Subject: Eight work-class ROVs a year

We do inspection and valve work offshore, and we repair our vehicles ourselves, with hand tools and a plain workshop. We need a tethered, open-frame work-class ROV with a manipulator arm. It works in sea water down to 3,000 m. We would take eight a year.

With its arm folded it must fit our launch frame: 2.6 m long, 1.75 m wide and 1.85 m high. Our winch allows 1,350 kg in air. The vehicle must also carry 1,500 kg slung beneath it while it hangs from the crane.

It has to hold station in a current, so we want at least 500 kgf of push ahead, 250 kgf sideways and 100 kgf upward. If power or signal fails, it must float up slowly and the arm must keep its position.

The arm needs seven functions including the grip. It must lift 500 N (51 kg) at full reach, at least 1.3 m from its shoulder, and turn a valve with 65 N m. The jaw must hold the 19 mm bar of an ISO 13628-8 T-handle. We also fit up to 55 kg (weight in water) of our own tools, and want power for six small tool functions besides the arm. The pilot works by picture alone: one steerable view ahead, and lights ahead, astern and at the sides.

Our tether is 27 mm thick. It brings 2,300 V three-phase at 50 Hz, 85 kW in all, and optical fibres.

A failed horizontal thruster must come off on deck without disturbing the others.

We aim for a build cost under 500,000 euros, without tether and surface equipment. How you make it and whom you buy from is up to you.

The designer's answer:

## What 3,000 m and 85 kW decide

The sea presses with 1,025 × 9.81 × 3,000 = 30 MPa. Anything filled with air needs a thick wall, so only the electronics, lamps, cameras and sensors stay dry. Motors, valves and junction boxes lie in oil held slightly above the sea's pressure.

The heaviest hoist is 1,200 + 1,500 = 2,700 kg, or 26.5 kN.

| Choice | Taken | Alternative, and why it loses |
|---|---|---|
| Power | One electric motor and pump, oil to every drive | Electric thrusters need ten deep-sea motors and ten controllers; the arm would still need oil. The cost aim decides |
| Level thrusters | Eight | Four give 4 × 145 × cos 30° = 502 kgf ahead, with nothing left for losses |
| Their angle | 30° off the bow line | 45° gives 820 kgf ahead instead of 1,004; a head current matters most |
| Buoyancy | Two floats, 465 mm apart | One slab would need tunnels for the vertical thrusters and lifting eye |
| Frame | Welded aluminium | In steel, a 170 kg frame becomes about 500 kg and the vehicle passes 1,350 kg |
| Dry housing | Aluminium tube | Titanium is lighter, but aluminium is strong enough and cheaper |

## A cage hung from one plate

The cage is 1,560 × 1,400 mm, of 50 mm square tube with 30 and 40 mm members. Every tube has 7 mm holes near both ends to flood and drain.

A 20 mm plate stands across the middle, over the centre of gravity. It carries the lifting eye at its top, the cage's sides on its wings, and the deck on its legs. The sling lugs sit beneath. Its narrowest net section is 102 × 20 mm, so the whole 26.5 kN makes only 13 MPa, where 6061 yields near 105 MPa even beside a weld.

The two floats weigh 373 kg at 416 kg/m³. They displace 0.90 m³ and lift 0.90 × (1,025 − 416) = 548 kg. Nine lead weights at the bow come off in exchange for tools: 9 × 7.6 kg is 62 kg in water.

## Thrust from 185 litres a minute

The pump gives 63 cc × 2,930 rpm = 185 L/min. At 210 bar that is 65 kW in the oil and, at 230 N m, 71 kW at the shaft. That is within the motor's 75 kW if the pump's maker confirms the torque. A thruster's 10 cc motor takes 22 L/min at 2,200 rpm, or 23 with leakage. Eight need 184 L/min, which leaves nothing for the pump's own leakage: they come close to full speed, and a trial must show how close. All ten cannot.

All ten thrusters share one design; only the propeller's hand differs. Level ones sit in pairs above and below a shelf. Two M12 bolts clamp both feet, but each foot also has two dowels and its own screw. With the bolts out, one comes away and the other stays.

The two vertical thrusters are canted 40°, so that for lift they blow down and out through the cage's open sides. Upright, they would blow onto the equipment below. They give 2 × 145 × cos 40° = 222 kgf before losses. In lift they run in reverse, with the wash passing their own motors. I count on 135 kgf.

## An arm limited by its wrist

Shoulder to grip is 1.43 m. The moving arm weighs about 27 kg, taken in air.

| Axis | Needs | Has |
|---|---|---|
| Shoulder, level | 905 N m | 22 kN × 65 mm = 1,430 N m |
| Shoulder, 30° down | 784 N m | 22 kN × 38 mm = 836 N m |
| Shoulder, upright, forearm level | 430 N m | 22 kN × 33 mm = 726 N m |
| Elbow, open | 428 N m | 22 kN × 25 mm = 550 N m |
| Elbow, folded | 285 N m | 22 kN × 18 mm = 396 N m |
| Wrist pitch | about 150 N m | 150 N m at 175 bar, 180 at 210 |
| Wrist roll | 65 N m | 75 N m |

Rotary actuators like the wrist's would be five times too weak at the shoulder. Three identical cylinders, 40 mm bore and 122 mm stroke, therefore work azimuth, shoulder and elbow. Two lie inside the upper arm, out of harm. The azimuth carries no weight; its reliefs open at 70 bar, which limits side load to 8.8 kN × 70 mm = 616 N m. The other arm lines relieve at 230 bar.

The joints turn on 25 mm stainless pins in lined bushes. The jaw's 22 mm piston pushes with 8 kN through toggle links, and hooked finger tips close behind the T-handle's bar.

## Dry electronics, wet everything else

The electronics bottle is 160 mm outside and 120 mm inside. Its hoop stress at the bore is 2 × 30.2 × 80² / (80² − 60²) = 138 MPa; combined with the axial stress that makes 119 MPa, about half the yield.

Six spring-loaded compensators keep the boxes, motor and bearing chambers 0.14 to 0.39 bar above the sea. A larger one serves the reservoir.

Two identical valve blocks hold twelve valves each: five thrusters and seven others. On the port side the seven work the arm; on the starboard side they are tool outlets.

## Made eight at a time

| Pieces | Material | Process |
|---|---|---|
| Cage tubes | 6061-T6 | Sawn, drilled, welded in a jig |
| Deck, shelves, column | 6061-T6 | Cut from plate, drilled |
| Arm links, valve blocks, boxes | 6061-T6 | Milled from plate |
| Bottle | 6061-T6 | Seamless tube, ground seal bores |
| Propellers | A356 | Sand-cast, hub machined |
| Ducts | HDPE | Turned |
| Arm cylinders | 316, bronze | Turned; bores honed, rods chromed |
| Lamp brackets | 316 | Cut flat, bent |
| Compensator bodies, pistons | Acetal | Turned |
| Bumpers | EPDM | Cut from sheet or strip |

Eighty propellers a year repay a pattern for each hand, though not a die. No other piece that we make is cast or moulded. Floats, pump, motors, valves, wrist drives, cameras, lamps, sensors, connectors and seals are bought.

## Hoses that move, cables that don't

Twelve arm hoses are clipped at the bow and rise in a slack loop over the azimuth pin, so that swinging does not pull them. Long cables are tied into three channels, clear of the propellers. The tether's armour ends in a grip bolted to the frame; its spigot only seals in the termination box.

## Building and reaching it again

Weld and paint the cage. Fit the bottle, transformer, level thrusters, valve packs and pump, then boxes, cooler and compensators. The arm, optics and vertical thrusters follow. Floats and trim go on last. For service, the electronics rack slides out at the stern.

## Check against the brief

| Target | Verdict |
|---|---|
| 3,000 m | Bottle's tube holds by calculation; its caps and the whole vehicle to be pressure-tested |
| Sea water | Ten anodes on the frame, one on each arm link; their life is to be worked out |
| Repair with hand tools and a plain workshop | Units are screwed on, but bushes and dowels need a press; to be tried on the first vehicle |
| Eight a year | Met: no process needs more volume |
| 2.6 × 1.75 × 1.85 m | Met: 2.34 × 1.55 × 1.66 m over arm, side lamps and flasher guard |
| 1,350 kg | Estimated 1,200 kg; to be weighed |
| 1,500 kg slung | 13 MPa in the column; to be proof-loaded |
| 500, 250, 100 kgf | 1,004 and 580 before losses, 135 estimated; sideways, four thrusters run in reverse and push less; to be tested |
| Floats up, arm holds | Trimmed 2 to 3 kg light, load-holding valves; to be tested |
| Seven functions, 1.3 m | Met: seven, 1.43 m |
| 500 N at full reach | To be tested: at 175 bar the wrist pitch has nothing in hand, and the shoulder 7% when 30° down. The pitch needs a stronger actuator, or more than 175 bar assured at its ports |
| 65 N m | Met at the wrist: 75 N m |
| 19 mm T-handle | Jaw shaped for it; grip to be tested |
| 55 kg of tools | Met: 62 kg, if they are mounted at the bow |
| Six tool functions | Met: seven |
| View and lights | Met: pan ±90°, tilt ±60°, seven lamps |
| Tether and supply | 27 mm and 2,300 V met. Of the 85 kW, 71 at the pump's shaft and 1.6 for the transformer leave 12 for the motor's losses, which its maker has yet to state |
| Single thruster removal | Met by the separate dowels and screws |
| 500,000 euros | Not costed, so open until the bought parts are quoted and the made ones priced; one thruster design, like cylinders and valve blocks, standard tube and bought drives serve it |

I accept some weak spots. Thrust drops when all ten thrusters run. Each arm link's two halves are reamed together and must stay a pair. The wrist's fit stays open too: the yaw actuator and the roll motor fit their cheeks so closely that some will need fitting by hand, until their 54 mm widths get a minus tolerance.

design.py (build123d, millimetres) builds the pieces and their assembly, and ends with product, the parts list, where each made piece names the folder of its shop programs. Its other words: bodies: what moves as one, the first standing still; joins: how the copies of a body hold; joints: a tree, each at 0 in the pose drawn; loops: pins that close a linkage; cables: drawn only; order: each copy with the way it comes from, and how far; show: about six seconds of the product at work; carries: the load of its use; yearly: how many are made in a year; spec: the ratings, loads, sizes and flows of such a product; drives: what moves each axis; tools: tool points with their payload; balances: it walks, flies, swims or balances; tolerances: datums, sizes and fits that matter, by piece. Part 1 of 5:

FILE: design.py
"""Hydraulic work-class subsea ROV: welded cage, two floats, ten thrusters and a seven-function arm. The bow is -x, port is -y."""
from collections import defaultdict
from math import atan2, cos, degrees, hypot, radians, sin, sqrt, tan

from build123d import *


X, Y, Z = Vector(1, 0, 0), Vector(0, 1, 0), Vector(0, 0, 1)
SIDES = (-1, 1)
BASE = (Align.CENTER, Align.CENTER, Align.MIN)
PITCH = {3: 0.5, 4: 0.7, 5: 0.8, 6: 1, 8: 1.25, 10: 1.5, 12: 1.75, 14: 1.5, 16: 2, 18: 1.5, 22: 1.5, 24: 2, 27: 2, 33: 2, 42: 2, 44: 1.5}
CLEAR = {3: 3.2, 4: 4.5, 5: 5.5, 6: 6.6, 8: 9, 10: 11, 12: 13.5, 16: 17.5, 20: 22}
INCH, DRILL_POINT = 25.4, 0.3


def polar(radius, angle):
    return radius * cos(radians(angle)), radius * sin(radians(angle))


def circle_of(radius, count, start):
    return [polar(radius, start + 360 * k / count) for k in range(count)]


def corners(x, y):
    return [(i * x, j * y) for i in SIDES for j in SIDES]


def pair(x, y=0):
    return [(-x, y), (x, y)]


def row(count, pitch):
    return [(k - (count - 1) / 2) * pitch for k in range(count)]


def level(points, z):
    return [(x, y, z) for x, y in points]


def groove(radius, root, z, width):
    return [(radius, z), (root, z), (root, z + width), (radius, z + width)]


# Cage and skid
TUBE, POST, BAR = 50, 40, 30
FLOOD_HOLE, FLOOD_AT = 7, 12
WALL, LIGHT_WALL, BOSS_D, BOSS_L = {TUBE: 5, POST: 4, BAR: 4}, 3, 16, 20
PLATE, THICK_PLATE = 12, 20
POST_X, POST_Y = 755, 675
IN_X, IN_Y = POST_X - TUBE / 2, POST_Y - TUBE / 2
OUT_X, OUT_Y = POST_X + TUBE / 2, POST_Y + TUBE / 2
SKID_H, CAGE_TOP, MID_Z = 200, 1080, 640
BAY_LOW, BAY_TOP = SKID_H + TUBE, CAGE_TOP - TUBE
KEEL_Z, LOW_Z, TOP_Z = TUBE / 2, SKID_H + TUBE / 2, CAGE_TOP - TUBE / 2
RAKE, TOE_X = 40, -850
RAKE_L = (SKID_H - KEEL_Z) / sin(radians(RAKE))
HEEL_X = OUT_X - SKID_H / tan(radians(RAKE)) - KEEL_Z * tan(radians(RAKE / 2))
STUB_XS, HEEL_RAIL_X, GUSSET = (-480, 300), 495, 45
STRINGER_Y, DECK_BOW = 200, STUB_XS[0] - TUBE / 2
DECK_Z, SHELF_Z, SHELF_IN = BAY_LOW + PLATE, MID_Z + PLATE / 2, 350
SIDE_BAR_Y, STERN_BAR_X = OUT_Y - BAR / 2, IN_X + BAR / 2
STANCHION_L = MID_Z - BAR / 2 - BAY_LOW
STANCHION_XS, STANCHION_Y = (-215, 360), 440
KNEE_X, BRACE = -380, 30
BRACE_L = (KNEE_X + IN_X) / cos(radians(BRACE))
GUARD_Z, BOW_RAIL_Z, BOW_BAR_Z = 855, 470, 885
TETHER_POST_Y, STERN_BEAM_Z, STERN_BEAM_L = 62, 445, 440
TETHER_POST_L = BAY_TOP - STERN_BEAM_Z - TUBE / 2
LEG_LEAN, LEG_TOP_Y, PLATFORM_Z = 20, 120, 600
LEG_L = (PLATFORM_Z - PLATE - SKID_H + TUBE) / cos(radians(LEG_LEAN))
OUTRIGGER_Y, OUTRIGGER_Z, OUTRIGGER_L, OUTRIGGER_RISE = 635, 1050, 570, 11
LIGHT_BAR_AT, BOW_LAMP_AT, SONAR_Y = 490, 545, -570
COLUMN_X, COLUMN_W, COLUMN_WAIST, COLUMN_FOOT, COLUMN_TOP, WING_H = -75, 120, 260, 470, 1230, 150  # over the centre of gravity
COLUMN_BOW, COLUMN_STERN = COLUMN_X - THICK_PLATE / 2, COLUMN_X + THICK_PLATE / 2
STEM_W, WEB_END, EYE_BOLTS, EYE_Z, EYE_D = 170, 290, pair(50, 1180), 1290, 60
COLUMN_EAR = [(255, 1150, 20), (420, 1295, 10), (480, 1225, 10), (480, 1110, 20)]
LUG_REACH, STERN_LAMP_X = 35, 815
ANODE_Y, SHELF_ANODES = 330, [(-250, -620), (220, -620)]
CHANNEL_W, CHANNEL_H, SKID_CHANNEL_Y, UPRIGHT_CHANNEL_L = 60, 20, 315, 880  # cable ways
SKID_CHANNEL_L, HEEL_CHANNEL_L, HEEL_CHANNEL_Z = HEEL_RAIL_X + CHANNEL_W / 2 + POST_X, SKID_CHANNEL_Y - CHANNEL_W / 2 + SHELF_IN - CHANNEL_H, TUBE + 5
SKID_TIES, UPRIGHT_TIES, HEEL_TIES, TIE_W, TIE_T = (-540, -150, 130, 400), (230, 400, 540, 720, 860), (-200, 0, 200), 9, 1.5

# Floats and bumpers
FLOAT_Y, FLOAT_TOP, FLOAT_EDGE, FLOAT_FOOT = 725, 1505, 45, 16
NOSE_X, GAP_BOW, GAP_STERN, TAIL_X = -1075, -160, 305, 890
CHIN_X, CHIN_Z, BROW_Z, BROW_R, CROWN_R, SHOULDER_R = -770, 1152, 1440, 170, 600, 200
SEAT_Z, WELL_D, TIE_HOLE = 1400, 40, 16
BELLY_L, BELLY_W, BELLY_H, BELLY_X, BELLY_Y = 400, 550, 40, 525, 305  # the stern float nests between the top rails
BOW_WELLS = [(x, s * (IN_Y - LUG_REACH)) for x in (-680, -280) for s in SIDES]
STERN_WELLS = [(420, s * (IN_Y - LUG_REACH)) for s in SIDES] + [(OUT_X + LUG_REACH, s * y) for y in (320, 580) for s in SIDES]
STERN_CAPS = [(640, s * (IN_Y - LUG_REACH)) for s in SIDES]
CAP_H = 12
FLOAT_CAP = [(6, 0), (50, 0), (50, 5), (22, CAP_H), (6, CAP_H)]
BUMPER_Z, BUMPER_H, BUMPER_T = 1217, 40, 12
SIDE_BUMPER_X, SIDE_BUMPER_L, NOSE_BUMPER_L, STERN_BUMPER_X = -598, 790, 1300, 340
SIDE_SCREWS, CROSS_SCREWS, QUARTER_SCREWS = row(3, 335), row(4, 400), (395, 760)
FLASHER_AT, HOOP_R, HOOP_H, HOOP_ROD, HOOP_TURN, HOOP_FOOT = (-548, -500), 56, 155, 12, 45, 8
HOOP_SCREWS = [(0, -48), (0, 48)]

# Thrusters: the axis is z, the wash leaves toward +z and the foot is toward -y
VECTOR, BOW_DUCT, STERN_DUCT = 30, (-392, 500), (590, 500)
LIFT_DUCT, CANT = (310, 1270), 40  # y and z of the vertical pair, canted to blow out through the cage's open sides
AXIS_H, RISER_H, FOOT_L, FOOT_W, FOOT_MID, FOOT_BOLT_X, FOOT_BOLT_Z = 184, 50, 184, 70, -95, 76, -105
FOOT_BOLTS, FOOT_DOWELS, FOOT_SCREWS = pair(FOOT_BOLT_X, FOOT_BOLT_Z), pair(55, -118), pair(FOOT_BOLT_X, -80)  # x and z
PEG_D, PEG_L, PEG_HOLE, FOOT_PEG = 8, 20, 8.1, 5.5  # locating dowels, and how far a foot's stand out
DUCT_R, THROAT_R, DUCT_END = 139, 120, 70
DUCT = [(124, -DUCT_END), (DUCT_R, -DUCT_END, 2), (DUCT_R, -10, 150), (130, DUCT_END), (123, DUCT_END), (THROAT_R, 35), (THROAT_R, -52, 60)]
DUCT_SCREWS = circle_of(131, 3, 30)
SPIDER_Z, MOTOR_FACE, NOSE_D, HOUSING_R = -DUCT_END - THICK_PLATE, -135, 70, 61
MOTOR_SCREWS, MOTOR_PILOT, PILOT_H = circle_of(51.5, 4, 45), 80, 8  # ISO 3019-2 flange 80 B4
MOTOR_PORTS, MOTOR_DRAIN = [(48, y, -95) for y in (-13, 13)], (48, 0, -68)  # ISO 9974-1 ports
SEAL_OIL_Z, SEAL_OIL_FACE, SEAL_OIL_DEPTH = -112, 59.5, 16  # the bearing chamber's feed and bleed
NOSE_BLEED, BLEED_D, BLEED_L, BLEED_SPOT, BLEED_DEPTH = (31.5, 0, -41), 5, 8, 11, 18  # just behind the shaft seal: the top of a canted thruster's chamber
BEARING_Z, BEARING_W, SEAL_Z, HUB_Z, HUB_L, HUB_R, DRIVE_PIN_Z = -76, 28, -36, -24, 50, 30, -20
HOUSING = [(MOTOR_PILOT / 2, MOTOR_FACE, -0.5), (HOUSING_R, MOTOR_FACE, -1), (HOUSING_R, SPIDER_Z, -1), (34.8, SPIDER_Z), (34.8, -62), (31, -27), (21, -27, -0.5), (21, SEAL_Z), (19, SEAL_Z),
           (19, BEARING_Z + BEARING_W), (23.5, BEARING_Z + BEARING_W), (23.5, MOTOR_FACE + PILOT_H + 1, -0.5), (MOTOR_PILOT / 2, MOTOR_FACE + PILOT_H + 1)]
PROP_SHAFT = [(0, -104), (14, -104, -1), (14, BEARING_Z), (9.99, BEARING_Z), (9.99, -30), (8.8, -30), (8.8, -28), (9.99, -28), (9.99, 22, -0.5),
              (6.5, 22), (6.5, 27), (8, 27), (8, 44, -1.5), (0, 44)]
SPACER_L = BEARING_Z - MOTOR_FACE - PILOT_H - 0.1
SPACER_OIL = SEAL_OIL_Z - MOTOR_FACE - PILOT_H
SPACER = [(20, 0), (23.4, 0), *groove(23.4, 22, SPACER_OIL - 2.5, 5), (23.4, SPACER_L), (20, SPACER_L)]
TANG_W, TANG_Z, PIN_SLOT_L, PIN_SLOT_W, PIN_SLOT_DEPTH = 8, -92, 44, 6.2, 8
CONE_R, CONE_LOCK_Z = 28, 5
CONE_NUT = [(8, 0), (CONE_R, 0), (CONE_R, 9), (20, 32, 40), (7, 46), (0, 46), (0, 28), (8, 28)]
PROP_R, PROP_PITCH, BLADES = 118, 200, 3
BLADE_ROWS = [(16, 40, 10), (50, 78, 8), (85, 120, 6), (120, 160, 5)]  # radius, chord, thickness

# Arm: each link lies in its own xy plane, with its pins along z
KING, AZIMUTH = (-910, -492, 110), 20
SHOULDER, UPPER_L, UPPER_RISE = (120, 66), 690, 73
FORE_DROP, WRIST, WRIST_BEND, WRIST_L = -84, (438, 154), -6, 66
CORE, GAP, UPPER_W, EYE_GAP, EYE_W, EYE_R = 51, 54.4, 78, 21, 20, 17  # widths
PIN_D, BUSH_D, DOWEL_D, BUSH_FLANGE = 25, 28, 16, 1.5
PIN_R = PIN_D / 2 - 0.02
LOCK_Z, LOCK_L = 18, 6  # the M5 set screw on each dowel
KNUCKLE_H, BASE_GAP, BASE_T, CLEVIS_FLOOR = 116.2, 120, 15, 17
CRANK, SHOULDER_LUG, ELBOW_LUG = 70, polar(70, -56), polar(65, 1)
SLEW_ANCHOR, SHOULDER_ANCHOR, ELBOW_ANCHOR = polar(320, 85), 319.5, UPPER_L - 321
BASE_X = -OUT_X - THICK_PLATE - BASE_T - KING[0]
BASE_MID, BASE_L = 140, 470
BASE_BOLTS = [(y, z) for y in (-72, 72, 285, 352) for z in (-55, 55)]
BUNDLE_Y, BUNDLE_W, BUNDLE_H, LOOP_X, LOOP_TOP = -400, 55, 17, -825, 385  # the arm's hoses in their clip on the low bow rail, and their slack loop
CLIP_W, CLIP_T, CLIP_SCREW = 20, 2.5, 42
UPPER_SCREWS = [(110, 37), (270, 52), (430, 52), (580, 41)]
FORE_SCREWS = [(42, 108), (110, 181), (360, 181), (150, 92), (352, 122)]
UPPER_DOWELS, FORE_DOWELS = [(190, 45), (505, 48)], [(52, 135), (300, 181)]
PEG_DEPTH, PEG_SLOT_L, PEG_SLOT_W = PEG_L / 2 + 2, 10, 8.02  # the dowels' seats in the links, and a port half's slot for the far one
TURRET_ANODE, UPPER_ANODE, FORE_ANODE, HAND_ANODE = (70, -15), (345, 28), (372, 152), (30, 135, 12)  # on the hand: radius, angle and z
VANE_R, VANE_W, VANE_BACK, VANE_SQUARE, CHEEK_T = 27, 52, 36, 18, 8
VANE_SCREW_X, VANE_SCREW_Z = -27, 13
HAND_FACE, HAND_SCREWS, HAND_FLANGE, HAND_DOWEL = 91, [(0, -23), (0, 23)], 12, (-23, 0)
HAND_DOWEL_L, HAND_DOWEL_SEAT, HAND_DOWEL_DEPTH = 16, 7.98, 10  # pressed to the floor of its seat in the hand, a slip fit in the roll flange
FINGER_PIVOT, FINGER_TAIL, FINGER_L, FINGER_T = (13, 68), (15, -14), 83, 15
PAD_W, TIP_W, PAD_ROOT, PAD_END, TIP_T = 48, 36, 24, 64, 15
JAW_THROAT, JAW_HOLLOW, JAW_HOOK = (3, 26), (10, 61), (0, 72.5)  # off the jaw's middle plane, and along the finger
SERRATIONS, SERRATION_W, SERRATION_DEPTH, STEM_GROOVE_W, STEM_GROOVE_DEPTH, STEM_GROOVE_Y = range(30, 51, 5), 3, 1.3, 20, 9.8, 54
LINK_L, LINK_T, CROSSHEAD_X, CROSSHEAD_H, JAW_STROKE = 20, 4, 12, 18, 14
HAND_SLOT, HAND_SLOT_Z, HAND_PORT, PORT_SEAT, GRIP_Y = 24.4, 17, (22, 6.5), 1.2, 58
TAIL_PIN = (FINGER_PIVOT[0] + FINGER_TAIL[0], FINGER_PIVOT[1] + FINGER_TAIL[1])
CROSSHEAD_Z = TAIL_PIN[1] - sqrt(LINK_L**2 - (TAIL_PIN[0] - CROSSHEAD_X) ** 2)
JAW_SHOULDER = CROSSHEAD_Z - CROSSHEAD_H / 2
JAW_BORE, JAW_SPIGOT, JAW_SEAL_Z, JAW_WIPER_Z, JAW_SEAL_W = 11, 15, 10, 14.2, 2.2  # seal grooves of ISO 7425
HAND_SEAL_ROOT, HAND_SEAL_Z, HAND_SEAL_W, HAND_BACK_UP_T = 13.8, -11, 3.15, 1  # one groove for the O-ring and, on its sea side, the back-up ring
HAND_BACK_UP_Z = HAND_SEAL_Z + HAND_SEAL_W - HAND_BACK_UP_T
SPANNER_HOLES, SPANNER_D, SPANNER_DEPTH = pair(5.5), 3, 3  # in the jaw piston's back
HAND = [(JAW_BORE, -17, -0.5), (14.97, -17, -0.5), *groove(14.97, HAND_SEAL_ROOT, HAND_SEAL_Z, HAND_SEAL_W), (14.97, 0), (32, 0, -1), (32, 62), (31, 79), (7, 79),
        *groove(7, 9, JAW_WIPER_Z, 2)[::-1], *groove(7, 9.45, JAW_SEAL_Z, JAW_SEAL_W)[::-1], (7, 9), (JAW_BORE, 9)]
JAW_PISTON = [(0, -4), (10.96, -4, -0.5), *groove(10.96, 8.55, 0, JAW_SEAL_W), (10.96, 6, -0.5), (6.96, 6), (6.96, JAW_SHOULDER, -0.5), (3.85, JAW_SHOULDER),
              (3.85, JAW_SHOULDER + 3.15), (5, JAW_SHOULDER + 3.15), (5, 50, -1), (0, 50)]

# Arm cylinders, bore 40, rod 20, stroke 122: the axis is z from the anchor pin
CLOSED, STROKE, BARREL_R, BARREL_FOOT, BORE_FOOT, BARREL_END, ROD_END, PISTON_L = 258, 122, 26, 20, 26, 184, 214, 16
CYLINDER_PORTS, PORT_FACE, BANJO_H, BANJO_L, ROD_PITCH = (29.5, 160.5), 25.2, 5, 16, 1.5
BARREL = [(0, -EYE_R), (EYE_R, -EYE_R, -3), (EYE_R, BARREL_FOOT), (BARREL_R, BARREL_FOOT, -2), (BARREL_R, BARREL_END, -1), (22, BARREL_END), (22, 175), (22.3, 175), (22.3, 171), (20.6, 171), (20, 170),
          (20, BORE_FOOT), (0, BORE_FOOT)]
ROD_SEAL_Z, ROD_SEAL_W, WIPER_Z, PISTON_SEAL_Z, PISTON_SEAL_W = -9, 4, 6, 6, 4.2  # grooves of ISO 5597 and ISO 7425-1
GLAND_SEAL_ROOT, GLAND_SEAL_Z, GLAND_SEAL_W, BACK_UP_T = 18.4, -18.5, 4.15, 1.4  # one groove for the O-ring and, on its sea side, the back-up ring
BACK_UP_Z, BACK_UP_R, SCARF_ANGLE, SCARF_GAP = GLAND_SEAL_Z + GLAND_SEAL_W - BACK_UP_T, 20, 30, 0.1
GLAND = [(10, -20, -0.5), (19.97, -20, -0.5), *groove(19.97, GLAND_SEAL_ROOT, GLAND_SEAL_Z, GLAND_SEAL_W), (19.97, -12), (22, -12, -1), (22, -3.15), (20.8, -3.15), (20.8, 0), (BARREL_R, 0), (BARREL_R, 12, -2),
         (13, 12), (13, WIPER_Z + 4), (14, WIPER_Z + 4), (14, WIPER_Z), (10, WIPER_Z), *groove(10, 12.5, ROD_SEAL_Z, ROD_SEAL_W)[::-1]]
PISTON = [(8, 0), (19.96, 0, -2), *groove(19.96, 14.5, PISTON_SEAL_Z, PISTON_SEAL_W), (19.96, PISTON_L, -2), (8, PISTON_L)]
ROD_FOOT, ROD_R = BORE_FOOT + PISTON_L, 9.96  # 20 f7 with its hard chrome
ROD = [(0, 26.5), (8, 26.5, -1), (8, ROD_FOOT - 3.15), (6.9, ROD_FOOT - 3.15), (6.9, ROD_FOOT), (ROD_R, ROD_FOOT, -0.3), (ROD_R, ROD_END, -0.5), (6.9, ROD_END), (6.9, ROD_END + 3.15),
       (8, ROD_END + 3.15), (8, 236, -1), (0, 236)]

# Power unit, tanks and filters
POWER_Z, MOTOR_X, BELL_L, MOTOR_L, MOTOR_R, PUMP_PILOT = 385, 130, 146, 585, 115, 125
PUMP_X, COUPLING_L, COUPLING_HUB = MOTOR_X - BELL_L, 126, 50
BELL_FEED, BELL_BLEED = (90.5, 0, 90), (0, 90.5, 26)
BELL_SCREWS, PUMP_SCREWS = circle_of(103, 4, 45), circle_of(80, 4, 45)  # pump: ISO 3019-2 flange 125 B4
BELL = [(PUMP_PILOT / 2, 0, -1), (92, 0, -1), (92, BELL_L - 18, 2), (MOTOR_R, BELL_L - 18, -1), (MOTOR_R, BELL_L, -1), (PUMP_PILOT / 2, BELL_L, -1)]
GROOVED_PILOT = [(PILOT_H, 62.47), (5.2, 62.47), (5.2, 60.9), (2.5, 60.9), (2.5, 62.47), (0, 62.47)]
MOTOR_FEET = [(x, s * 135) for x in (210, 590) for s in SIDES]
MOTOR_SOCKET_X, MOTOR_LUG_X, MOTOR_OIL_X, MOTOR_BLEED_X, MOTOR_BOSS, PUMP_PORT_X = 480, 410, 330, 260, 120, -185
PUMP_OUTLET, PUMP_DRAIN = (PUMP_PORT_X, 92, 0), (-110, -28, 84)
SUCTION_D, SUCTION_BORE, SPIGOT_L, HOSE_WALL, HOSE_BEND, PUMP_TAIL_Y = 60, 50, 45, 6, 150, -92
TANK, TANK_WALL, TRANSFORMER_H, RESERVOIR_H, TANK_FLANGE, TANK_FLOOR, TANK_LID = 200, 6, 150, 225, 250, 15, 15
TRANSFORMER_AT, RESERVOIR_AT = ((STUB_XS[0] - POST_X) / 2, 500, TUBE), (195, -305, DECK_Z)
TANK_BOLTS, TANK_SOCKETS, TANK_EARTH, CORE_SCREWS, CORE_H = corners((POST_X + STUB_XS[0]) / 2, 68), [(-55, -40), (-55, 40)], (-80, 80), pair(78), 130
TANK_BLEED, TANK_FEED, TANK_DRAINS = (62, -62), (-62, 62), [(-62, y - 7) for y in row(3, 30)]
RETURN_AT, RETURN_SCREWS, RETURN_H = (35, 30), corners(48, 48), 55
FILTER_AT, FILTER_BOLTS, FILTER_PORTS, FILTER_H = (70, 310), corners(62, 36), pair(25), 158
FILTER_INLET = (-50, 0, POWER_Z - DECK_Z)
COOLER_X, COOLER_L, COOLER_W, COOLER_H, COOLER_BOLTS = 210, 380, 66, 168, pair(210)
COOLER_INLETS, COOLER_OUTLET = level([(-150, 0), (-90, 0)], -COOLER_H), (20, -COOLER_W / 2, 30 - COOLER_H)
MAIN_COMP_AT, MAIN_COMP_BOLTS, MAIN_COMP_H = (270, 320), corners(86, 86), 240
WEIGHT_Y, WEIGHT_Z, WEIGHT_T, WEIGHTS, WEIGHT_BOLTS = 240, 100, 58, [(y, 0) for y in row(9, 73)], [(0, -42), (0, 42)]
TRIM_FLOAT, TRIM_FLOAT_AT, TRIM_RODS = (320, 125, 350), (565, 228), [(-110, 12), (50, 12)]
KEEL_FLOAT, KEEL_FLOAT_AT, KEEL_SCREWS = (700, 340, 46), (375, 0), corners(280, 135)
QUARTER_FLOAT, QUARTER_FLOAT_AT, QUARTER_FLOAT_SCREWS = (400, 420), (527, 438), [(-165, -100), (10, -180), (165, -180)]
GYRO_AT, ALTIMETER_AT, DEPTH_AT = (-420, 180), (-305, -300), (-300, 310)
GYRO_BOLTS, SENSOR_BOLTS = corners(66, 66), [(0, -42), (0, 42)]

# Valve packs and oil-filled boxes: the back is z = 0 and the lid is toward +z
RIM, GASKET, SQUEEZED, REBATE, LID_T, LID_TAP, POCKET_R = 18, 2, 1.6, 4.5, 12, 16, 14
LARGE, SMALL = (260, 290), (160, 160)
LID_SPANS = {SMALL: 1, (TANK_FLANGE, TANK_FLANGE): 2, LARGE: 4}  # between the screws along each side; the acrylic lids need theirs close
CLEAR_LID_HOLE = 7.5  # leaves the acrylic room to shrink in the cold and under the sea's pressure
BOX_D, SMALL_D, BOX_FLOOR, PACK_D, PACK_FLOOR = 90, 76, 14, 141, 96
PACK_Y, TERMINATION_Z, JUNCTION_Z, TETHER_Z = 355, 655, 765, 755
MAST_Y, MAST_H, MAST_BOX = -525, 335, (27, 1335)
GRIP_X, GRIP_D, GRIP_SCREWS, GRIP_L = 755, 32, corners(22, 40), 70  # the tether grip's flange and spigot
GRIP_SPIGOT = GRIP_X - IN_X + BOX_FLOOR
PACK_BOLTS = [(x, z) for x in (-100, 100) for z in (14, 84)]
VALVE_CAVITY = [(d * INCH, depth * INCH) for d, depth in ((7 / 8, 5 / 8), (13 / 16, 7 / 8), (3 / 4, 3 / 2), (11 / 16, 17 / 8), (5 / 8, 5 / 2))]  # SAE 10-4, 7/8-14 UNF
RELIEF_CAVITY = [(d * INCH, depth * INCH) for d, depth in ((3 / 4, 1 / 2), (11 / 16, 23 / 32), (1 / 2, 9 / 8))]  # SAE 08-2, 3/4-16 UNF
VALVE_PITCH, RELIEF_PITCH, COIL_R = INCH / 14, INCH / 16, 15.5
LEVEL_B, LEVEL_P, LEVEL_A, LEVEL_T, LEVEL_SPILL = 77.5, 62, 46, 20, 16  # a sealed land of the cavity lies between each two of B, P, A and T
VALVE_X, PRESSURE_X, STATION_YS, B_OFFSET, SPILL_OFFSET = 64, 37, range(-68, 103, 34), 4, 8
STATIONS = [(s, y) for s in SIDES for y in STATION_YS]
RELIEVED = [(s, y) for s in SIDES for y in STATION_YS[:4]]
VALVE_SEATS = [(s * VALVE_X, y, PACK_FLOOR) for s, y in STATIONS]
A_RELIEFS, B_RELIEFS = [(s * 108, y, 0) for s, y in RELIEVED], [(s * 93, y + 11, PACK_FLOOR) for s, y in RELIEVED]
GALLERY_D, CROSS_Y, TANK_CROSS_Z, PRESSURE_PORT, TANK_PORT = 20, -108, 32, (33, -45, 0), (0, -108, 0)
SERVICE_X, SERVICE_Z, SERVICE_YS = 17, 26, range(-5, 116, 30)  # one gallery takes the thrusters' drains, the other feeds their bearing chambers
VALVE_BOARD, VALVE_BOARD_Y, BOARD_T, BOARD_INSET, SPACER_H = (190, 90), 10, 1.6, 5, 6
COIL_PLUGS, VALVE_INLET = [(s * 45 + x, -36) for s in SIDES for x in row(6, 13)], (44, 34)
TERMINATION_MOUNT, JUNCTION_MOUNT = corners(TETHER_POST_Y, (LARGE[1] - RIM) / 2), corners(40, (LARGE[1] - RIM) / 2)
MAST_MOUNT = [(-MAST_BOX[0], s * (SMALL[1] - RIM) / 2) for s in SIDES]
SOCKET_Z, POWER_XS, SIGNAL_XS, MAST_XS, STRIP_SCREWS = 45, (-70, 0), row(7, 30), row(5, 22), pair(44)
FIBRE_X, SIGNAL_L, POWER_L, SOCKET_THREAD, FITTING_L = 70, 40, 60, 12, 14
STUDS = {14: (12, 19, 7), 22: (14, 27, 14), 27: (16, 32, 18), 33: (18, 41, 23), 42: (20, 50, 30)}  # length, flats and bore of ISO 9974-2 stud ends, whose ring seals on the port's flat face
SPOT_MARGIN, PORT_RUN_OUT = 4, 4  # a spot face is so much wider, and a port so much deeper, than its fitting
STRIP_WAYS, STRIP_W, HEADER_H, STANDOFF_H, PHASE_WAYS = row(8, 9), 36, 9, 8, row(3, 26)
EARTH_AT, BOND_AT, DECK_BOND, CAP_EARTH = (30, 70), (-LARGE[0] / 2, -60, 45), (710, 135), (0, -25)  # earth studs

# Compensators: they hang from z = 0; their insides
HANGER_XS, HANGER_Y, HANGER_BOLTS = (-330, -175, 660), 250, pair(30)
COMP_R, COMP_BORE, COMP_CAP_H, COMP_L, COMP_FLOOR, COMP_CROWN = 70, 55, 57, 125, 10, 20
COMP_SKIRT_R, COMP_SKIRT_L, MEMBRANE, FOLD_Z = 50, 65, 0.8, -41  # the crown travels 50 each way from the flange: 0.61 L to give, 0.26 L to take
COMP_SCREWS, COMP_FLAT = circle_of(63.5, 4, 45), 67
COMP_PORTS, (COMP_BLEED, COMP_RELIEF) = [[(0, y, z) for z in (-13, -43)] for y in (COMP_FLAT, -COMP_FLAT)]
SPRING_D, SPRING_WIRE, SPRING_L, SPRING_FREE = 80, 5, 90, 215
SPRING_SEAT_R = SPRING_D / 2 + 2  # the coils widen as the spring is pressed
COMP_CAP = [(0, 0), (COMP_R, 0, -1), (COMP_R, -COMP_CAP_H, -1), (COMP_BORE, -COMP_CAP_H, -0.5), (COMP_BORE, -5), (0, -5)]
COMP_BODY = [(COMP_BORE, -SQUEEZED, -0.5), (59, -SQUEEZED), (59, 0), (COMP_R, 0, -1),
             (COMP_R, -COMP_L, 8), (10, -COMP_L), (10, 5 - COMP_L), (SPRING_SEAT_R, 5 - COMP_L), (SPRING_SEAT_R, COMP_FLOOR - COMP_L), (COMP_BORE, COMP_FLOOR - COMP_L)]
COMP_PISTON = [(0, 0), (COMP_SKIRT_R, 0, 4), (COMP_SKIRT_R, 6 - COMP_SKIRT_L), (COMP_BORE - 0.3, 6 - COMP_SKIRT_L, -1), (COMP_BORE - 0.3, -COMP_SKIRT_L, -1),
               (SPRING_SEAT_R, -COMP_SKIRT_L, -1), (SPRING_SEAT_R, -10), (0, -10)]

# Electronics bottle: the axis is z. At 3,000 m its wall bears 119 MPa, half the yield of the drawn and honed tube, 160 h11 x 120 H9
BOTTLE_AT, BOTTLE_L, BOTTLE_R, BOTTLE_BORE, FLANGE_R, FLANGE_L = (-90, -540, 140), 930, 80, 60, 98, 24
CAP_FLANGE, CAP_L, CAP_FLOOR, CAP_GROOVES, CAP_SCREWS = 16, 166, 126, (-19, -10), circle_of(89, 6, 0)
FLANGE_LIP, SEAL_BORE, SEAL_L, FLANGE_SEAT = 4, 60.2, 22, 79.6
JACKING_HOLES, CAP_VENT = circle_of(89, 3, 30), (28, -22)
TUBE_L = BOTTLE_L - 2 * FLANGE_LIP
BOTTLE_MOUTH = [(BOTTLE_R, SEAL_L), (FLANGE_SEAT, SEAL_L), (FLANGE_SEAT, 0), (SEAL_BORE + 0.25, 0), (SEAL_BORE, 1), (SEAL_BORE, SEAL_L), (BOTTLE_BORE, SEAL_L)]
BOTTLE_TUBE = BOTTLE_MOUTH + [(r, TUBE_L - z) for r, z in reversed(BOTTLE_MOUTH)]
BOTTLE_FLANGE = [(FLANGE_SEAT + 0.05, 0, -1), (FLANGE_R, 0, -1), (FLANGE_R, FLANGE_L, -1), (61.5, FLANGE_L), (60.3, FLANGE_L - 3), (60.3, FLANGE_L - FLANGE_LIP), (FLANGE_SEAT + 0.05, FLANGE_L - FLANGE_LIP)]
BOTTLE_CAP = [(50, -24, -1), (60.15, -24, -1), *[p for z in CAP_GROOVES for p in ((60.15, z), (57.4, z), (57.4, z + 4.15), (60.15, z + 4.15))], (60.15, 0), (FLANGE_R, 0, -1), (FLANGE_R, CAP_FLANGE, -1),
              (78, CAP_FLANGE, 2), (78, CAP_L, 28), (0, CAP_L), (0, CAP_FLOOR), (50, CAP_FLOOR)]
CAP_SOCKETS = [(x, 11) for x in row(4, 24)] + pair(12, 34)
SADDLE_W, SADDLE_BOLT, SADDLE_GAP, LINER = 212, 95, 2, 2
TRAY_L, TRAY_W, TRAY_T, TRAY_Y, TRAY_LIP, TRAY_SCREWS = 861, 110, 2, -22, 23, pair(25, -6)  # its edges lie on the bore
DISC_T, RACK_KEY, PROBE_HOLE_Y = 10, (0, -54), -46
RACK_Z = (TRAY_L - BOTTLE_L) / 2
RACK_PLUG, RACK_PLUG_Y, RACK_PLUG_H = (56, 26), 20, 24
RACK_PLUG_SCREWS = pair(35, RACK_PLUG_Y)
MAIN_BOARD, MAIN_BOARD_Z, MODULE_ZS, MODULE_SCREWS = (160, 76), -230, (-400, -530, -650, -770), pair(35)
MODULES = [(140, 45), (100, 35), (90, 30), (100, 30)]  # length and height of supply, multiplexer, monitor and lamp relays
MAIN_PLUGS = {"supply": (-64, 24), "multiplexer": (-64, -26), "monitor": (-40, -26), "port pack": (42, 29), "starboard pack": (58, 16), "junction box": (10, -26), "mast box": (44, -26),
              "leak probe": (-14, -26), "lamp relays": (52, -4)}

# Lamps, cameras and the camera head
BRACKET_T, BRACKET_W, BRACKET_GAP, BRACKET_H, OUTPUT_SCREWS = 3, 44, 64, 42, [(0, -14), (0, 14)]
BRACKET_EAR, BRACKET_R = 12, 15
LAMP_TAIL, CAMERA_TAIL, SIDE_LAMP_X, RAIL_LAMP_Y, LOW_CAMERA_Y, MAST_CAMERA_Z = 115, 75, -25, 560, 150, 1150
LOW_BOW_BOSSES = (LOW_CAMERA_Y, BUNDLE_Y + CLIP_SCREW)
PAN_X, ROTATOR_H, ROTATOR_FOOT, ROTATOR_BOLTS, YOKE_Y, YOKE_Z, YOKE_T = -745, 90, 10, pair(49), 75, 62, 6
YOKE_W, YOKE_H, YOKE_HEEL = 120, 94, 30


# ---------------------------------------------------------------- features that many pieces share

def outline(points, plane=Plane.XY):
    """A closed outline. A third number rounds that corner or, if negative, chamfers it."""
    with BuildSketch(plane) as sketch:
        Polygon(*[p[:2] for p in points], align=None)
        for x, y, size in [p for p in points if len(p) == 3]:
            corner = sketch.vertices().sort_by_distance((x, y, 0))[0]
            fillet(corner, size) if size > 0 else chamfer(corner, -size)
    return sketch.sketch


def panel(w, h, r, z=0, x=0, y=0):
    with BuildSketch(Plane((x, y, z))) as sketch:
        RectangleRounded(w, h, r)
    return sketch.sketch


def half_section(profile):
    return outline(profile, Plane.XZ)


def rounds(points, way, d, length, mode=Mode.ADD):
    with Locations(*[Plane(p, z_dir=way) for p in points]):
        Cylinder(d / 2, length, align=BASE, mode=mode)


def holes(points, way, d, depth):
    if points:
        rounds(points, way, d, depth, Mode.SUBTRACT)


def block(xs, ys, zs, mode=Mode.ADD):
    with Locations((min(xs), min(ys), min(zs))):
        Box(*[abs(b - a) for a, b in (xs, ys, zs)], align=Align.MIN, mode=mode)


def sunk_holes(points, out, depth):
    """For ISO 10642 M8."""
    with Locations(*[Plane(p, z_dir=out) for p in points]):
        CounterSinkHole(CLEAR[8] / 2, 9, depth, 90)


def turned(profile):
    with BuildPart() as part:
        revolve(half_section(profile), Axis.Z)
    return part.part


def ring(bore, outside, length):
    with BuildPart() as part:
        Cylinder(outside / 2, length, align=BASE)
        Hole(bore / 2)
    return part.part


def plate(shape, thickness, *drillings):
    """A flat piece; each drilling is (points, diameter)."""
    with BuildPart() as part:
        extrude(shape, thickness, dir=Z)
        for points, d in drillings:
            holes(level(points, 0), Z, d, thickness)
    return part.part


def member(length, size=TUBE, cuts=(0, 0), bossed=(), bolted=(), wall=None, covered=False):
    """Square tube along x with bevelled ends; it floods, vents and drains through both walls at both ends, and at the side too if its top is covered.
    bossed: (x, face) of a boss; bolted: (x, face) of a screw that goes in through the far wall."""
    half, wall = length / 2, wall or WALL[size]
    start, end = [tan(radians(cut)) * size / 2 for cut in cuts]
    with BuildPart() as part:
        extrude(outline([(-half - start, -size / 2), (half - end, -size / 2), (half + end, size / 2), (-half + start, size / 2)], Plane.XZ), size / 2, both=True)
        Box(2 * length, size - 2 * wall, size - 2 * wall, mode=Mode.SUBTRACT)
        holes([(s * (half - abs(bevel) - FLOOD_AT), 0, -size / 2) for s, bevel in zip(SIDES, (start, end))], Z, FLOOD_HOLE, size)
        if covered:
            holes([(length / 8, 0, (size - FLOOD_HOLE) / 2 - wall - 0.5)], Y, FLOOD_HOLE, size)
        for x, face in bossed:
            holes([X * x + face * size / 2], -face, BOSS_D, wall)
        for x, face in bolted:
            holes([X * x], face, CLEAR[8], size)
            holes([X * x], -face, BOSS_D, size)
    return part.part


def spot_faced_port(point, out, thread, depth):
    """An ISO 9974-1 port in a round wall."""
    holes([point], out, STUDS[thread][1] + SPOT_MARGIN, 5)
    holes([point], -out, thread, depth)


# ---------------------------------------------------------------- cage and skid

def make_runner():
    return member(HEEL_X - TOE_X, cuts=(-50, -RAKE / 2))


def make_rake():
    return member(RAKE_L, cuts=(RAKE / 2, RAKE - 90))


def make_skid_rail():
    return member(2 * IN_Y, bossed=[(s * ANODE_Y, Y) for s in SIDES] + [(TRANSFORMER_AT[1] + y, Z) for _, y in TANK_BOLTS[:2]])


def make_stub():
    return member(SKID_H - TUBE)


def make_gusset():
    return plate(outline([(0, 0, -10), (GUSSET, 0), (GUSSET, 6), (6, GUSSET), (0, GUSSET)]), 6)


def make_bow_post():
    return member(CAGE_TOP - TUBE)


def make_stern_post():
    return member(CAGE_TOP - SKID_H, wall=LIGHT_WALL)


def make_side_rail():
    return member(2 * IN_X, wall=LIGHT_WALL)


def make_top_side_rail():
    return member(2 * IN_X, bossed=[(SIDE_LAMP_X, Y * s) for s in SIDES], covered=True)


def make_cross_rail():
    return member(2 * IN_Y, wall=LIGHT_WALL, covered=True)


def make_boss():
    return ring(8, BOSS_D, BOSS_L)  # gives an M8 screw its thread in a tube's wall; its seam is dressed flush


def make_low_bow_rail():
    return member(2 * IN_Y, bossed=[(y, Z) for y in LOW_BOW_BOSSES])


def make_top_bow_rail():
    return member(2 * IN_Y, bossed=[(s * RAIL_LAMP_Y, -Z) for s in SIDES], wall=LIGHT_WALL, covered=True)


def make_stringer():
    return member(IN_X - DECK_BOW)


def spine_bosses(start, end):
    bolts = around([(x, 0) for x in HANGER_XS], HANGER_BOLTS) + around([(COOLER_X, 0)], COOLER_BOLTS)
    return [x for x, _ in bolts if start < x < end]


def spine(start, end):
    return member(end - start, bossed=[(x - (start + end) / 2, -Z) for x in spine_bosses(start, end)], covered=True)


def make_bow_spine():
    return spine(-IN_X, COLUMN_BOW)


def make_stern_spine():
    return spine(COLUMN_STERN, IN_X)


def make_mast_beam():
    return member(TUBE / 2 - COLUMN_STERN)


def make_shelf_beam():
    return member(SHELF_IN - COLUMN_WAIST / 2)


def make_stanchion():
    return member(STANCHION_L, BAR)


def make_mid_rail():
    return member(IN_X - KNEE_X, BAR, cuts=(-BRACE / 2, 0))


def make_brace():
    return member(BRACE_L, BAR, cuts=(BRACE, BRACE / 2))


def make_guard_rail():
    return member(IN_X - STANCHION_XS[1] - BAR / 2, BAR)


def make_stern_mid_rail():
    return member(IN_Y - TETHER_POST_Y - POST / 2, BAR)


def make_tether_post():
    middle = BAY_TOP - TETHER_POST_L / 2
    return member(TETHER_POST_L, POST, bolted=[(TERMINATION_Z + y - middle, Z) for _, y in TERMINATION_MOUNT[:2]])


def make_stern_beam():
    return member(STERN_BEAM_L)


def make_bow_bar():
    return member(2 * IN_Y, BAR)


def make_raked_leg():
    return member(LEG_L, cuts=(LEG_LEAN, LEG_LEAN), wall=LIGHT_WALL)


def make_outrigger():
    return member(OUTRIGGER_L, BAR, cuts=(OUTRIGGER_RISE, 0), bossed=[(BOW_LAMP_AT - OUTRIGGER_L / 2, Z)])


def make_light_bar():
    return member(2 * OUTRIGGER_Y - BAR, BAR, bolted=[(SONAR_Y, Z)])


def make_mast():
    middle = CAGE_TOP + MAST_H / 2
    return member(MAST_H, bossed=[(MAST_CAMERA_Z - middle, Z)], bolted=[(MAST_BOX[1] + y - middle, Y) for _, y in MAST_MOUNT])


def around(centres, pattern):
    return [(x + dx, y + dy) for x, y in centres for dx, dy in pattern]


def make_deck():
    side = [(DECK_BOW, 265, 10), (-350, 265, 20), (-350, 385, 20), (-230, 428, 20), (370, 428, 20), (450, 290, 20), (IN_X, 290)]
    with BuildPart() as part:
        extrude(outline(side + [(p[0], -p[1], *p[2:]) for p in reversed(side)]), PLATE, dir=Z)
        for x, w in ((-300, 330), (335, 710)):
            extrude(panel(w, 200, 40, x=x), PLATE, mode=Mode.SUBTRACT)
        holes(level(MOTOR_FEET + around([TRIM_FLOAT_AT], TRIM_RODS), 0), Z, 12, PLATE)
        holes(level(around([KEEL_FLOAT_AT], KEEL_SCREWS) + around([QUARTER_FLOAT_AT], QUARTER_FLOAT_SCREWS), 0), Z, 10, PLATE)
        units = [([RESERVOIR_AT[:2]], TANK_BOLTS), ([FILTER_AT], FILTER_BOLTS), ([MAIN_COMP_AT], MAIN_COMP_BOLTS), ([GYRO_AT], GYRO_BOLTS), ([ALTIMETER_AT, DEPTH_AT], SENSOR_BOLTS)]
        holes(level([p for unit in units for p in around(*unit)], 0), Z, 8, PLATE)
        for x, y, w in ((RESERVOIR_AT[0], -320, 210), (-100, -325, 240), (-115, 325, 190), (*MAIN_COMP_AT, 120)):
            extrude(panel(w, 130, 30, x=x, y=y), PLATE, mode=Mode.SUBTRACT)
        holes([(*DECK_BOND, 0)], Z, 5, PLATE)
        holes(level([ALTIMETER_AT], 0), Z, 60, PLATE)
    return part.part


def thruster_site(duct, side):
    """Between a stacked pair, on the shelf's middle plane: z along the wash, y up."""
    heading = -side * VECTOR * (1 if duct[0] > 0 else -1)
    wash = Vector(*polar(1, heading))
    return Plane((duct[0], side * duct[1], MID_Z), x_dir=Z.cross(wash), z_dir=wash).location


def lift_site(side):
    """A vertical thruster's place, its foot on the column: z toward the duct, y aft."""
    up = Vector(0, -side * sin(radians(CANT)), cos(radians(CANT)))
    return Plane((COLUMN_STERN + AXIS_H, side * LIFT_DUCT[0], LIFT_DUCT[1]), x_dir=X.cross(up), z_dir=up).location


def under_feet(sites, pattern):
    return [(site * Pos(x, 0, z)).position for site in sites for x, z in pattern]


def make_shelf():
    edge, sites = BAR - OUT_Y, [thruster_site(duct, -1) for duct in (BOW_DUCT, STERN_DUCT)]
    with BuildPart() as part:
        extrude(outline([(KNEE_X, edge), (IN_X, edge), (IN_X, -140), (700, -140, 10), (600, -SHELF_IN, 20), (-475, -SHELF_IN, 10), (-570, -520, 20)]), PLATE, dir=Z)  # its horn takes the tether's pull
        for x, w in ((-270, 200), (270, 240), (650, 90)):
            extrude(panel(w, 170, 30, x=x, y=-485), PLATE, mode=Mode.SUBTRACT)
        extrude(panel(240, 130, 30, y=-565), PLATE, mode=Mode.SUBTRACT)
        for pattern, d in ((FOOT_BOLTS, CLEAR[12]), (FOOT_DOWELS, PEG_HOLE), (FOOT_SCREWS, 8)):
            holes([(p.X, p.Y, 0) for p in under_feet(sites, pattern)], Z, d, PLATE)
        holes([(x, -PACK_Y - z, 0) for x, z in PACK_BOLTS], Z, CLEAR[10], PLATE)
        holes(level(SHELF_ANODES, 0), Z, 8, PLATE)
    return part.part


def make_lift_column():
    """One plate: its wings carry the cage's sides, its ears the vertical thrusters; its legs straddle the pump and carry the deck."""
    stem, neck, waist, foot = STEM_W / 2, COLUMN_W / 2, COLUMN_WAIST / 2, COLUMN_FOOT / 2
    side = [(stem, COLUMN_TOP, 20), (stem, BAY_TOP + WING_H, 25), *COLUMN_EAR, (IN_Y, CAGE_TOP), (IN_Y, BAY_TOP), (neck, BAY_TOP, 30), (neck, 900), (waist, MID_Z + 40), (waist, MID_Z - 30),
            (foot, 300), (foot, DECK_Z), (foot - 65, DECK_Z), (80, 570, 60)]
    shape = outline(side + [(-p[0], *p[1:]) for p in reversed(side)])
    windows = [([(0, JUNCTION_Z - 20)], 110), (pair(170, 1095) + pair(270, 1087) + pair(425, 1140), 64)]
    feet = [([(p.Y, p.Z) for p in under_feet(map(lift_site, SIDES), pattern)], d) for pattern, d in ((FOOT_BOLTS, 12), (FOOT_DOWELS, PEG_HOLE))]
    return plate(shape, THICK_PLATE, (EYE_BOLTS, CLEAR[20]), (around([(0, JUNCTION_Z)], JUNCTION_MOUNT), CLEAR[8]), *feet, *windows)


def make_sling_lug():
    return plate(outline([(-70, 0), (-32, -110, 30), (32, -110, 30), (70, 0)]), THICK_PLATE, ([(0, -74)], 24))  # two, under the column's legs, lift 1,500 kg through the frame


def make_ballast_plate():
    span = WEIGHTS[-1][0] - WEIGHTS[0][0]
    with BuildPart() as part:
        extrude(panel(span + 70, 150, 8), PLATE)
        extrude(panel(span, 50, 15), PLATE, mode=Mode.SUBTRACT)
        holes(level(around(WEIGHTS, WEIGHT_BOLTS), 0), Z, 10, PLATE)
    return part.part


def make_eye_cheek():
    """Its slot straddles the stem's web and that web's seams."""
    low, high = EYE_BOLTS[0][1] - 40, EYE_Z + 60
    side = [(15, COLUMN_TOP + 10, 10), (15, low, 10), (STEM_W / 2, low, 20), (STEM_W / 2, COLUMN_TOP, 40), (60, EYE_Z - 5), (60, high, 55)]
    return plate(outline(side + [(-p[0], *p[1:]) for p in reversed(side)]), PLATE, (EYE_BOLTS, CLEAR[20]), ([(0, EYE_Z)], EYE_D))


def make_stem_web():
    """It leads the fore-and-aft pull of a lift line that is out of plumb into the spine."""
    shape = outline([(COLUMN_STERN, CAGE_TOP, -10), (WEB_END, CAGE_TOP), (WEB_END, CAGE_TOP + 10), (COLUMN_STERN + 50, COLUMN_TOP, 30), (COLUMN_STERN, COLUMN_TOP)])
    return plate(shape, PLATE)

def make_tether_plate():
    with BuildPart() as part:
        Box(2 * TETHER_POST_Y - POST, 130, THICK_PLATE, align=BASE)
        Hole(GRIP_D / 2 + 2)
        holes(level(GRIP_SCREWS, 0), Z, 10, THICK_PLATE)
    return part.part


def cable_channel(length):
    with BuildPart() as part:
        block((0, length), row(2, CHANNEL_W), (0, CHANNEL_H))
        block((0, length), row(2, CHANNEL_W - 2 * LIGHT_WALL), (LIGHT_WALL, CHANNEL_H), Mode.SUBTRACT)
    return part.part


def make_skid_channel():
    return cable_channel(SKID_CHANNEL_L)


def make_heel_channel():
    return cable_channel(HEEL_CHANNEL_L)


def make_upright_channel():
    return cable_channel(UPRIGHT_CHANNEL_L)


def make_channel_tie():
    w, h = CHANNEL_W, CHANNEL_H
    inside = outline([(-w / 2, h), (-w / 2, 0), (w / 2, 0), (w / 2, h)], Plane.YZ)
    outside = offset(inside, TIE_T)
    with BuildPart() as part:
        extrude(outside, TIE_W / 2, both=True)
        extrude(inside, TIE_W / 2, both=True, mode=Mode.SUBTRACT)
        block(row(2, TIE_W + 3), (w / 2, w / 2 + 7), (h - 14, h - 4))
    return part.part


def lug(reach):
    return outline([(0, -30), (reach + 28, -30, 20), (reach + 28, 30, 20), (0, 30)])


def make_float_lug():
    return plate(lug(LUG_REACH), THICK_PLATE, ([(LUG_REACH, 0)], 12))


def make_lamp_lug():
    return plate(lug(STERN_LAMP_X - OUT_X), PLATE, ([(STERN_LAMP_X - OUT_X, 0)], 8))


def make_camera_platform():
    return plate(panel(140, 2 * LEG_TOP_Y + 80, 15), PLATE, (ROTATOR_BOLTS, 6))


def make_arm_pad():
    return plate(panel(BASE_L + 20, 170, 8, x=BASE_MID, y=-10), THICK_PLATE, (BASE_BOLTS, 16))


def make_hanger():
    sites = [(0, s * HANGER_Y) for s in SIDES]
    return plate(panel(115, 2 * HANGER_Y + 115, 12), PLATE, (HANGER_BOLTS, CLEAR[8]), (around(sites, COMP_SCREWS), CLEAR[6]), ([(0, s * y) for s in SIDES for y in (75, 160)], 60))


def make_anode():
    with BuildPart() as part:
        extrude(panel(130, 40, 12), 25)
        holes([(0, 0, 0)], Z, CLEAR[8], 25)
        holes([(0, 0, 13)], Z, 18, 12)
    return part.part


def make_trim_float():
    return plate(panel(*TRIM_FLOAT[:2], 25), TRIM_FLOAT[2], (TRIM_RODS, TIE_HOLE))


def make_keel_float():
    return plate(panel(*KEEL_FLOAT[:2], 25), KEEL_FLOAT[2], (KEEL_SCREWS, 12), (around([(-KEEL_FLOAT_AT[0], 0)], MOTOR_FEET), TIE_HOLE))


def make_quarter_float():
    """Relieved under the screws and rods that end in the deck."""
    tips = around([MAIN_COMP_AT], MAIN_COMP_BOLTS[2:]) + around([TRIM_FLOAT_AT], TRIM_RODS)
    with BuildPart() as part:
        extrude(panel(*QUARTER_FLOAT, 25), KEEL_FLOAT[2])
        holes(level(QUARTER_FLOAT_SCREWS, 0), Z, 12, KEEL_FLOAT[2])
        holes([Vector(tip) - QUARTER_FLOAT_AT for tip in level(tips, KEEL_FLOAT[2])], -Z, TIE_HOLE, 5)
    return part.part


def make_trim_weight():
    return plate(panel(70, 170, 8), WEIGHT_T, (WEIGHT_BOLTS, CLEAR[10]))


# ---------------------------------------------------------------- floats

def float_body(bow):
    low = CAGE_TOP - 100
    if bow:
        top = [(NOSE_X, low), (GAP_BOW, low), (GAP_BOW, FLOAT_TOP, 55), (-OUT_X, FLOAT_TOP, CROWN_R), (NOSE_X, BROW_Z, BROW_R)]
        under = [(2 * NOSE_X - CHIN_X, 2 * CHIN_Z - CAGE_TOP), (CHIN_X, CAGE_TOP, 100), (0, CAGE_TOP), (0, 2 * FLOAT_TOP), (2 * NOSE_X, 2 * FLOAT_TOP)]
    else:
        top = [(GAP_STERN, low), (TAIL_X, low), (TAIL_X, FLOAT_TOP, SHOULDER_R), (GAP_STERN, FLOAT_TOP, 55)]
        under = [(0, CAGE_TOP), (2 * TAIL_X, CAGE_TOP), (2 * TAIL_X, 2 * FLOAT_TOP), (0, 2 * FLOAT_TOP)]
    side, underside = [outline(p, Plane.XZ) for p in (top, under)]
    with BuildPart() as part:
        extrude(side, FLOAT_Y, both=True)
        fillet([e for e in part.edges() if abs(e.center().Y) > 1 and e.center().Z > low + 50], FLOAT_EDGE)
        extrude(underside, 2 * FLOAT_Y, both=True, mode=Mode.INTERSECT)
        sole = [e for f in part.faces() if f.normal_at().Z < -0.9 for e in f.edges()]
        fillet([e for e in sole if sole.count(e) == 1], FLOAT_FOOT)
        if not bow:
            for s in SIDES:
                extrude(panel(BELLY_L, BELLY_W, 40, CAGE_TOP - BELLY_H, BELLY_X, s * BELLY_Y), BELLY_H)
            fillet(part.edges().group_by(Axis.Z)[0], FLOAT_FOOT)
    return part.part


HOOP_SITE = Pos(*FLASHER_AT, FLOAT_TOP) * Rot(0, 0, HOOP_TURN)


def float_inserts(bow):
    """Where M8 inserts are bonded into a float: (points, outward)."""
    if not bow:
        return [([(x, s * FLOAT_Y, BUMPER_Z) for x in QUARTER_SCREWS], Y * s) for s in SIDES] + [([(TAIL_X, y, BUMPER_Z) for y in CROSS_SCREWS], X)]
    sides = [([(SIDE_BUMPER_X + x, s * FLOAT_Y, BUMPER_Z) for x in SIDE_SCREWS], Y * s) for s in SIDES]
    return sides + [([(NOSE_X, y, BUMPER_Z) for y in CROSS_SCREWS], -X), ([tuple((HOOP_SITE * Pos(p)).position) for p in HOOP_SCREWS], Z)]


def float_module(bow):
    """Cured, pressure-tested blocks that the foam's maker bonds, mills, drills and coats."""
    wells, body = BOW_WELLS if bow else STERN_WELLS, float_body(bow)
    with BuildPart() as part:
        add(body)
        holes(level(wells + ([FLASHER_AT] if bow else STERN_CAPS), FLOAT_TOP), -Z, TIE_HOLE, FLOAT_TOP - BAY_TOP)
        holes(level(wells, SEAT_Z), Z, WELL_D, FLOAT_TOP - SEAT_Z)
        for points, out in float_inserts(bow):
            holes(points, -out, 8, 36)
    return part.part


def make_bow_float():
    return float_module(bow=True)


def make_stern_float():
    return float_module(bow=False)


def make_float_cap():
    with BuildPart() as part:
        revolve(half_section(FLOAT_CAP), Axis.Z)
        holes(level(pair(16), 0), Z, 5, CAP_H)  # for a pin spanner
    return part.part


def bumper(length, screws):
    with BuildPart() as part:
        extrude(panel(length, BUMPER_H, 6), BUMPER_T)
        sunk_holes([(x, 0, BUMPER_T) for x in screws], Z, BUMPER_T)
    return part.part


def make_side_bumper():
    return bumper(SIDE_BUMPER_L, SIDE_SCREWS)


def make_nose_bumper():
    return bumper(NOSE_BUMPER_L, CROSS_SCREWS)


def make_stern_bumper():
    def run(t):
        return [(STERN_BUMPER_X, -FLOAT_Y - t), (TAIL_X + t, -FLOAT_Y - t, FLOAT_EDGE + t), (TAIL_X + t, FLOAT_Y + t, FLOAT_EDGE + t), (STERN_BUMPER_X, FLOAT_Y + t)]
    with BuildPart() as part:
        extrude(outline(run(BUMPER_T) + run(0)[::-1], Plane.XY.offset(BUMPER_Z)), BUMPER_H / 2, both=True)
        for points, out in float_inserts(bow=False):
            sunk_holes([Vector(p) + out * BUMPER_T for p in points], out, BUMPER_T)
    return part.part


def make_hoop_foot():
    return plate(panel(2 * HOOP_R + 30, 125, 50), HOOP_FOOT, (HOOP_SCREWS, CLEAR[8]), ([(0, 0)], 24))


def make_guard_hoop():
    bend = HOOP_H - HOOP_ROD / 2 - HOOP_R
    with BuildPart() as part:
        with BuildLine(Plane.XZ):
            Line((-HOOP_R, HOOP_FOOT), (-HOOP_R, bend))
            ThreePointArc((-HOOP_R, bend), (0, bend + HOOP_R), (HOOP_R, bend))
            Line((HOOP_R, bend), (HOOP_R, HOOP_FOOT))
        with BuildSketch(Plane((-HOOP_R, 0, HOOP_FOOT))):
            Circle(HOOP_ROD / 2)
        sweep()
    return part.part


def make_flasher():
    return turned([(0, -7), (12, -7), (12, 0), (32, 0), (32, 45, -3), (26, 45), (26, 70), (22, 70), (22, 88), (26, 88), (26, 115, 8), (0, 115)])


# ---------------------------------------------------------------- thrusters; spider, bearings, shaft and seals

def make_duct():
    with BuildPart() as part:
        revolve(half_section(DUCT), Axis.Z)
        holes(level(DUCT_SCREWS, -DUCT_END), Z, 6, 20)
    return part.part


def make_spider():
    with BuildPart() as part:
        with BuildSketch(Plane.XY.offset(SPIDER_Z)):
            Circle(HOUSING_R + 3)
            with PolarLocations(0, 3, 30):
                Rectangle(131, 14, align=(Align.MIN, Align.CENTER))
            with Locations(*DUCT_SCREWS):
                Circle(9)
            Polygon((-42, THICK_PLATE - AXIS_H), (42, THICK_PLATE - AXIS_H), (18, -50), (-18, -50), align=None)
            Circle(NOSE_D / 2, mode=Mode.SUBTRACT)
        extrude(amount=THICK_PLATE)
        holes(level(MOTOR_SCREWS, SPIDER_Z), Z, 8, THICK_PLATE)
        holes(level(DUCT_SCREWS, SPIDER_Z), Z, CLEAR[6], THICK_PLATE)
    return part.part


def on_foot(pattern):
    return [(x, FOOT_MID - z) for x, z in pattern]


def make_thruster_foot():
    return plate(panel(FOOT_L, FOOT_W, 10), THICK_PLATE, (on_foot(FOOT_BOLTS), CLEAR[12]), (on_foot(FOOT_DOWELS), PEG_D), (on_foot(FOOT_SCREWS[1:]), CLEAR[8]))


def make_riser():
    with BuildPart() as part:
        Box(FOOT_L, FOOT_W, RISER_H, align=BASE)
        holes(level(on_foot(FOOT_BOLTS), 0), Z, CLEAR[12], RISER_H)
        holes(level(on_foot(FOOT_DOWELS), 0), Z, PEG_HOLE, 10)
        holes(level(on_foot(FOOT_SCREWS[:1]), 0), Z, 8, 18)
    return part.part


def make_bearing_housing():
    with BuildPart() as part:
        revolve(half_section(HOUSING), Axis.Z)
        holes(level(MOTOR_SCREWS, MOTOR_FACE), Z, CLEAR[8], SPIDER_Z - MOTOR_FACE)
        for s in SIDES:
            spot_faced_port((0, s * SEAL_OIL_FACE, SEAL_OIL_Z), Y * s, 14, SEAL_OIL_DEPTH)
            holes([(0, 0, SEAL_OIL_Z)], Y * s, 6, HOUSING_R)
        holes([NOSE_BLEED], X, BLEED_SPOT, 5)
        holes([NOSE_BLEED], -X, BLEED_D, BLEED_DEPTH)
    return part.part


def make_bleed_screw():
    with BuildPart() as part:
        revolve(half_section([(0, -BLEED_L), (BLEED_D / 2, -BLEED_L), (BLEED_D / 2, 0), (4.5, 0), (4.5, 3, -0.5), (0, 3)]), Axis.Z)
        with BuildSketch(Plane.XY.offset(3)):
            RegularPolygon(1.5, 6, major_radius=False)
        extrude(amount=-2, mode=Mode.SUBTRACT)
    return part.part


def make_bearing_spacer():
    with BuildPart() as part:
        revolve(half_section(SPACER), Axis.Z)
        for way in (X, Y):
            holes([Z * SPACER_OIL - way * 25], way, 4, 50)
    return part.part


def make_propeller_shaft():
    with BuildPart() as part:
        revolve(half_section(PROP_SHAFT), Axis.Z)
        block((-15, 15), row(2, TANG_W), (PROP_SHAFT[0][1], TANG_Z), Mode.SUBTRACT)
        holes([(-10, 0, DRIVE_PIN_Z)], X, 6, 20)
    return part.part


def blade_angle(r):
    return degrees(atan2(PROP_PITCH, radians(360) * max(r, HUB_R)))
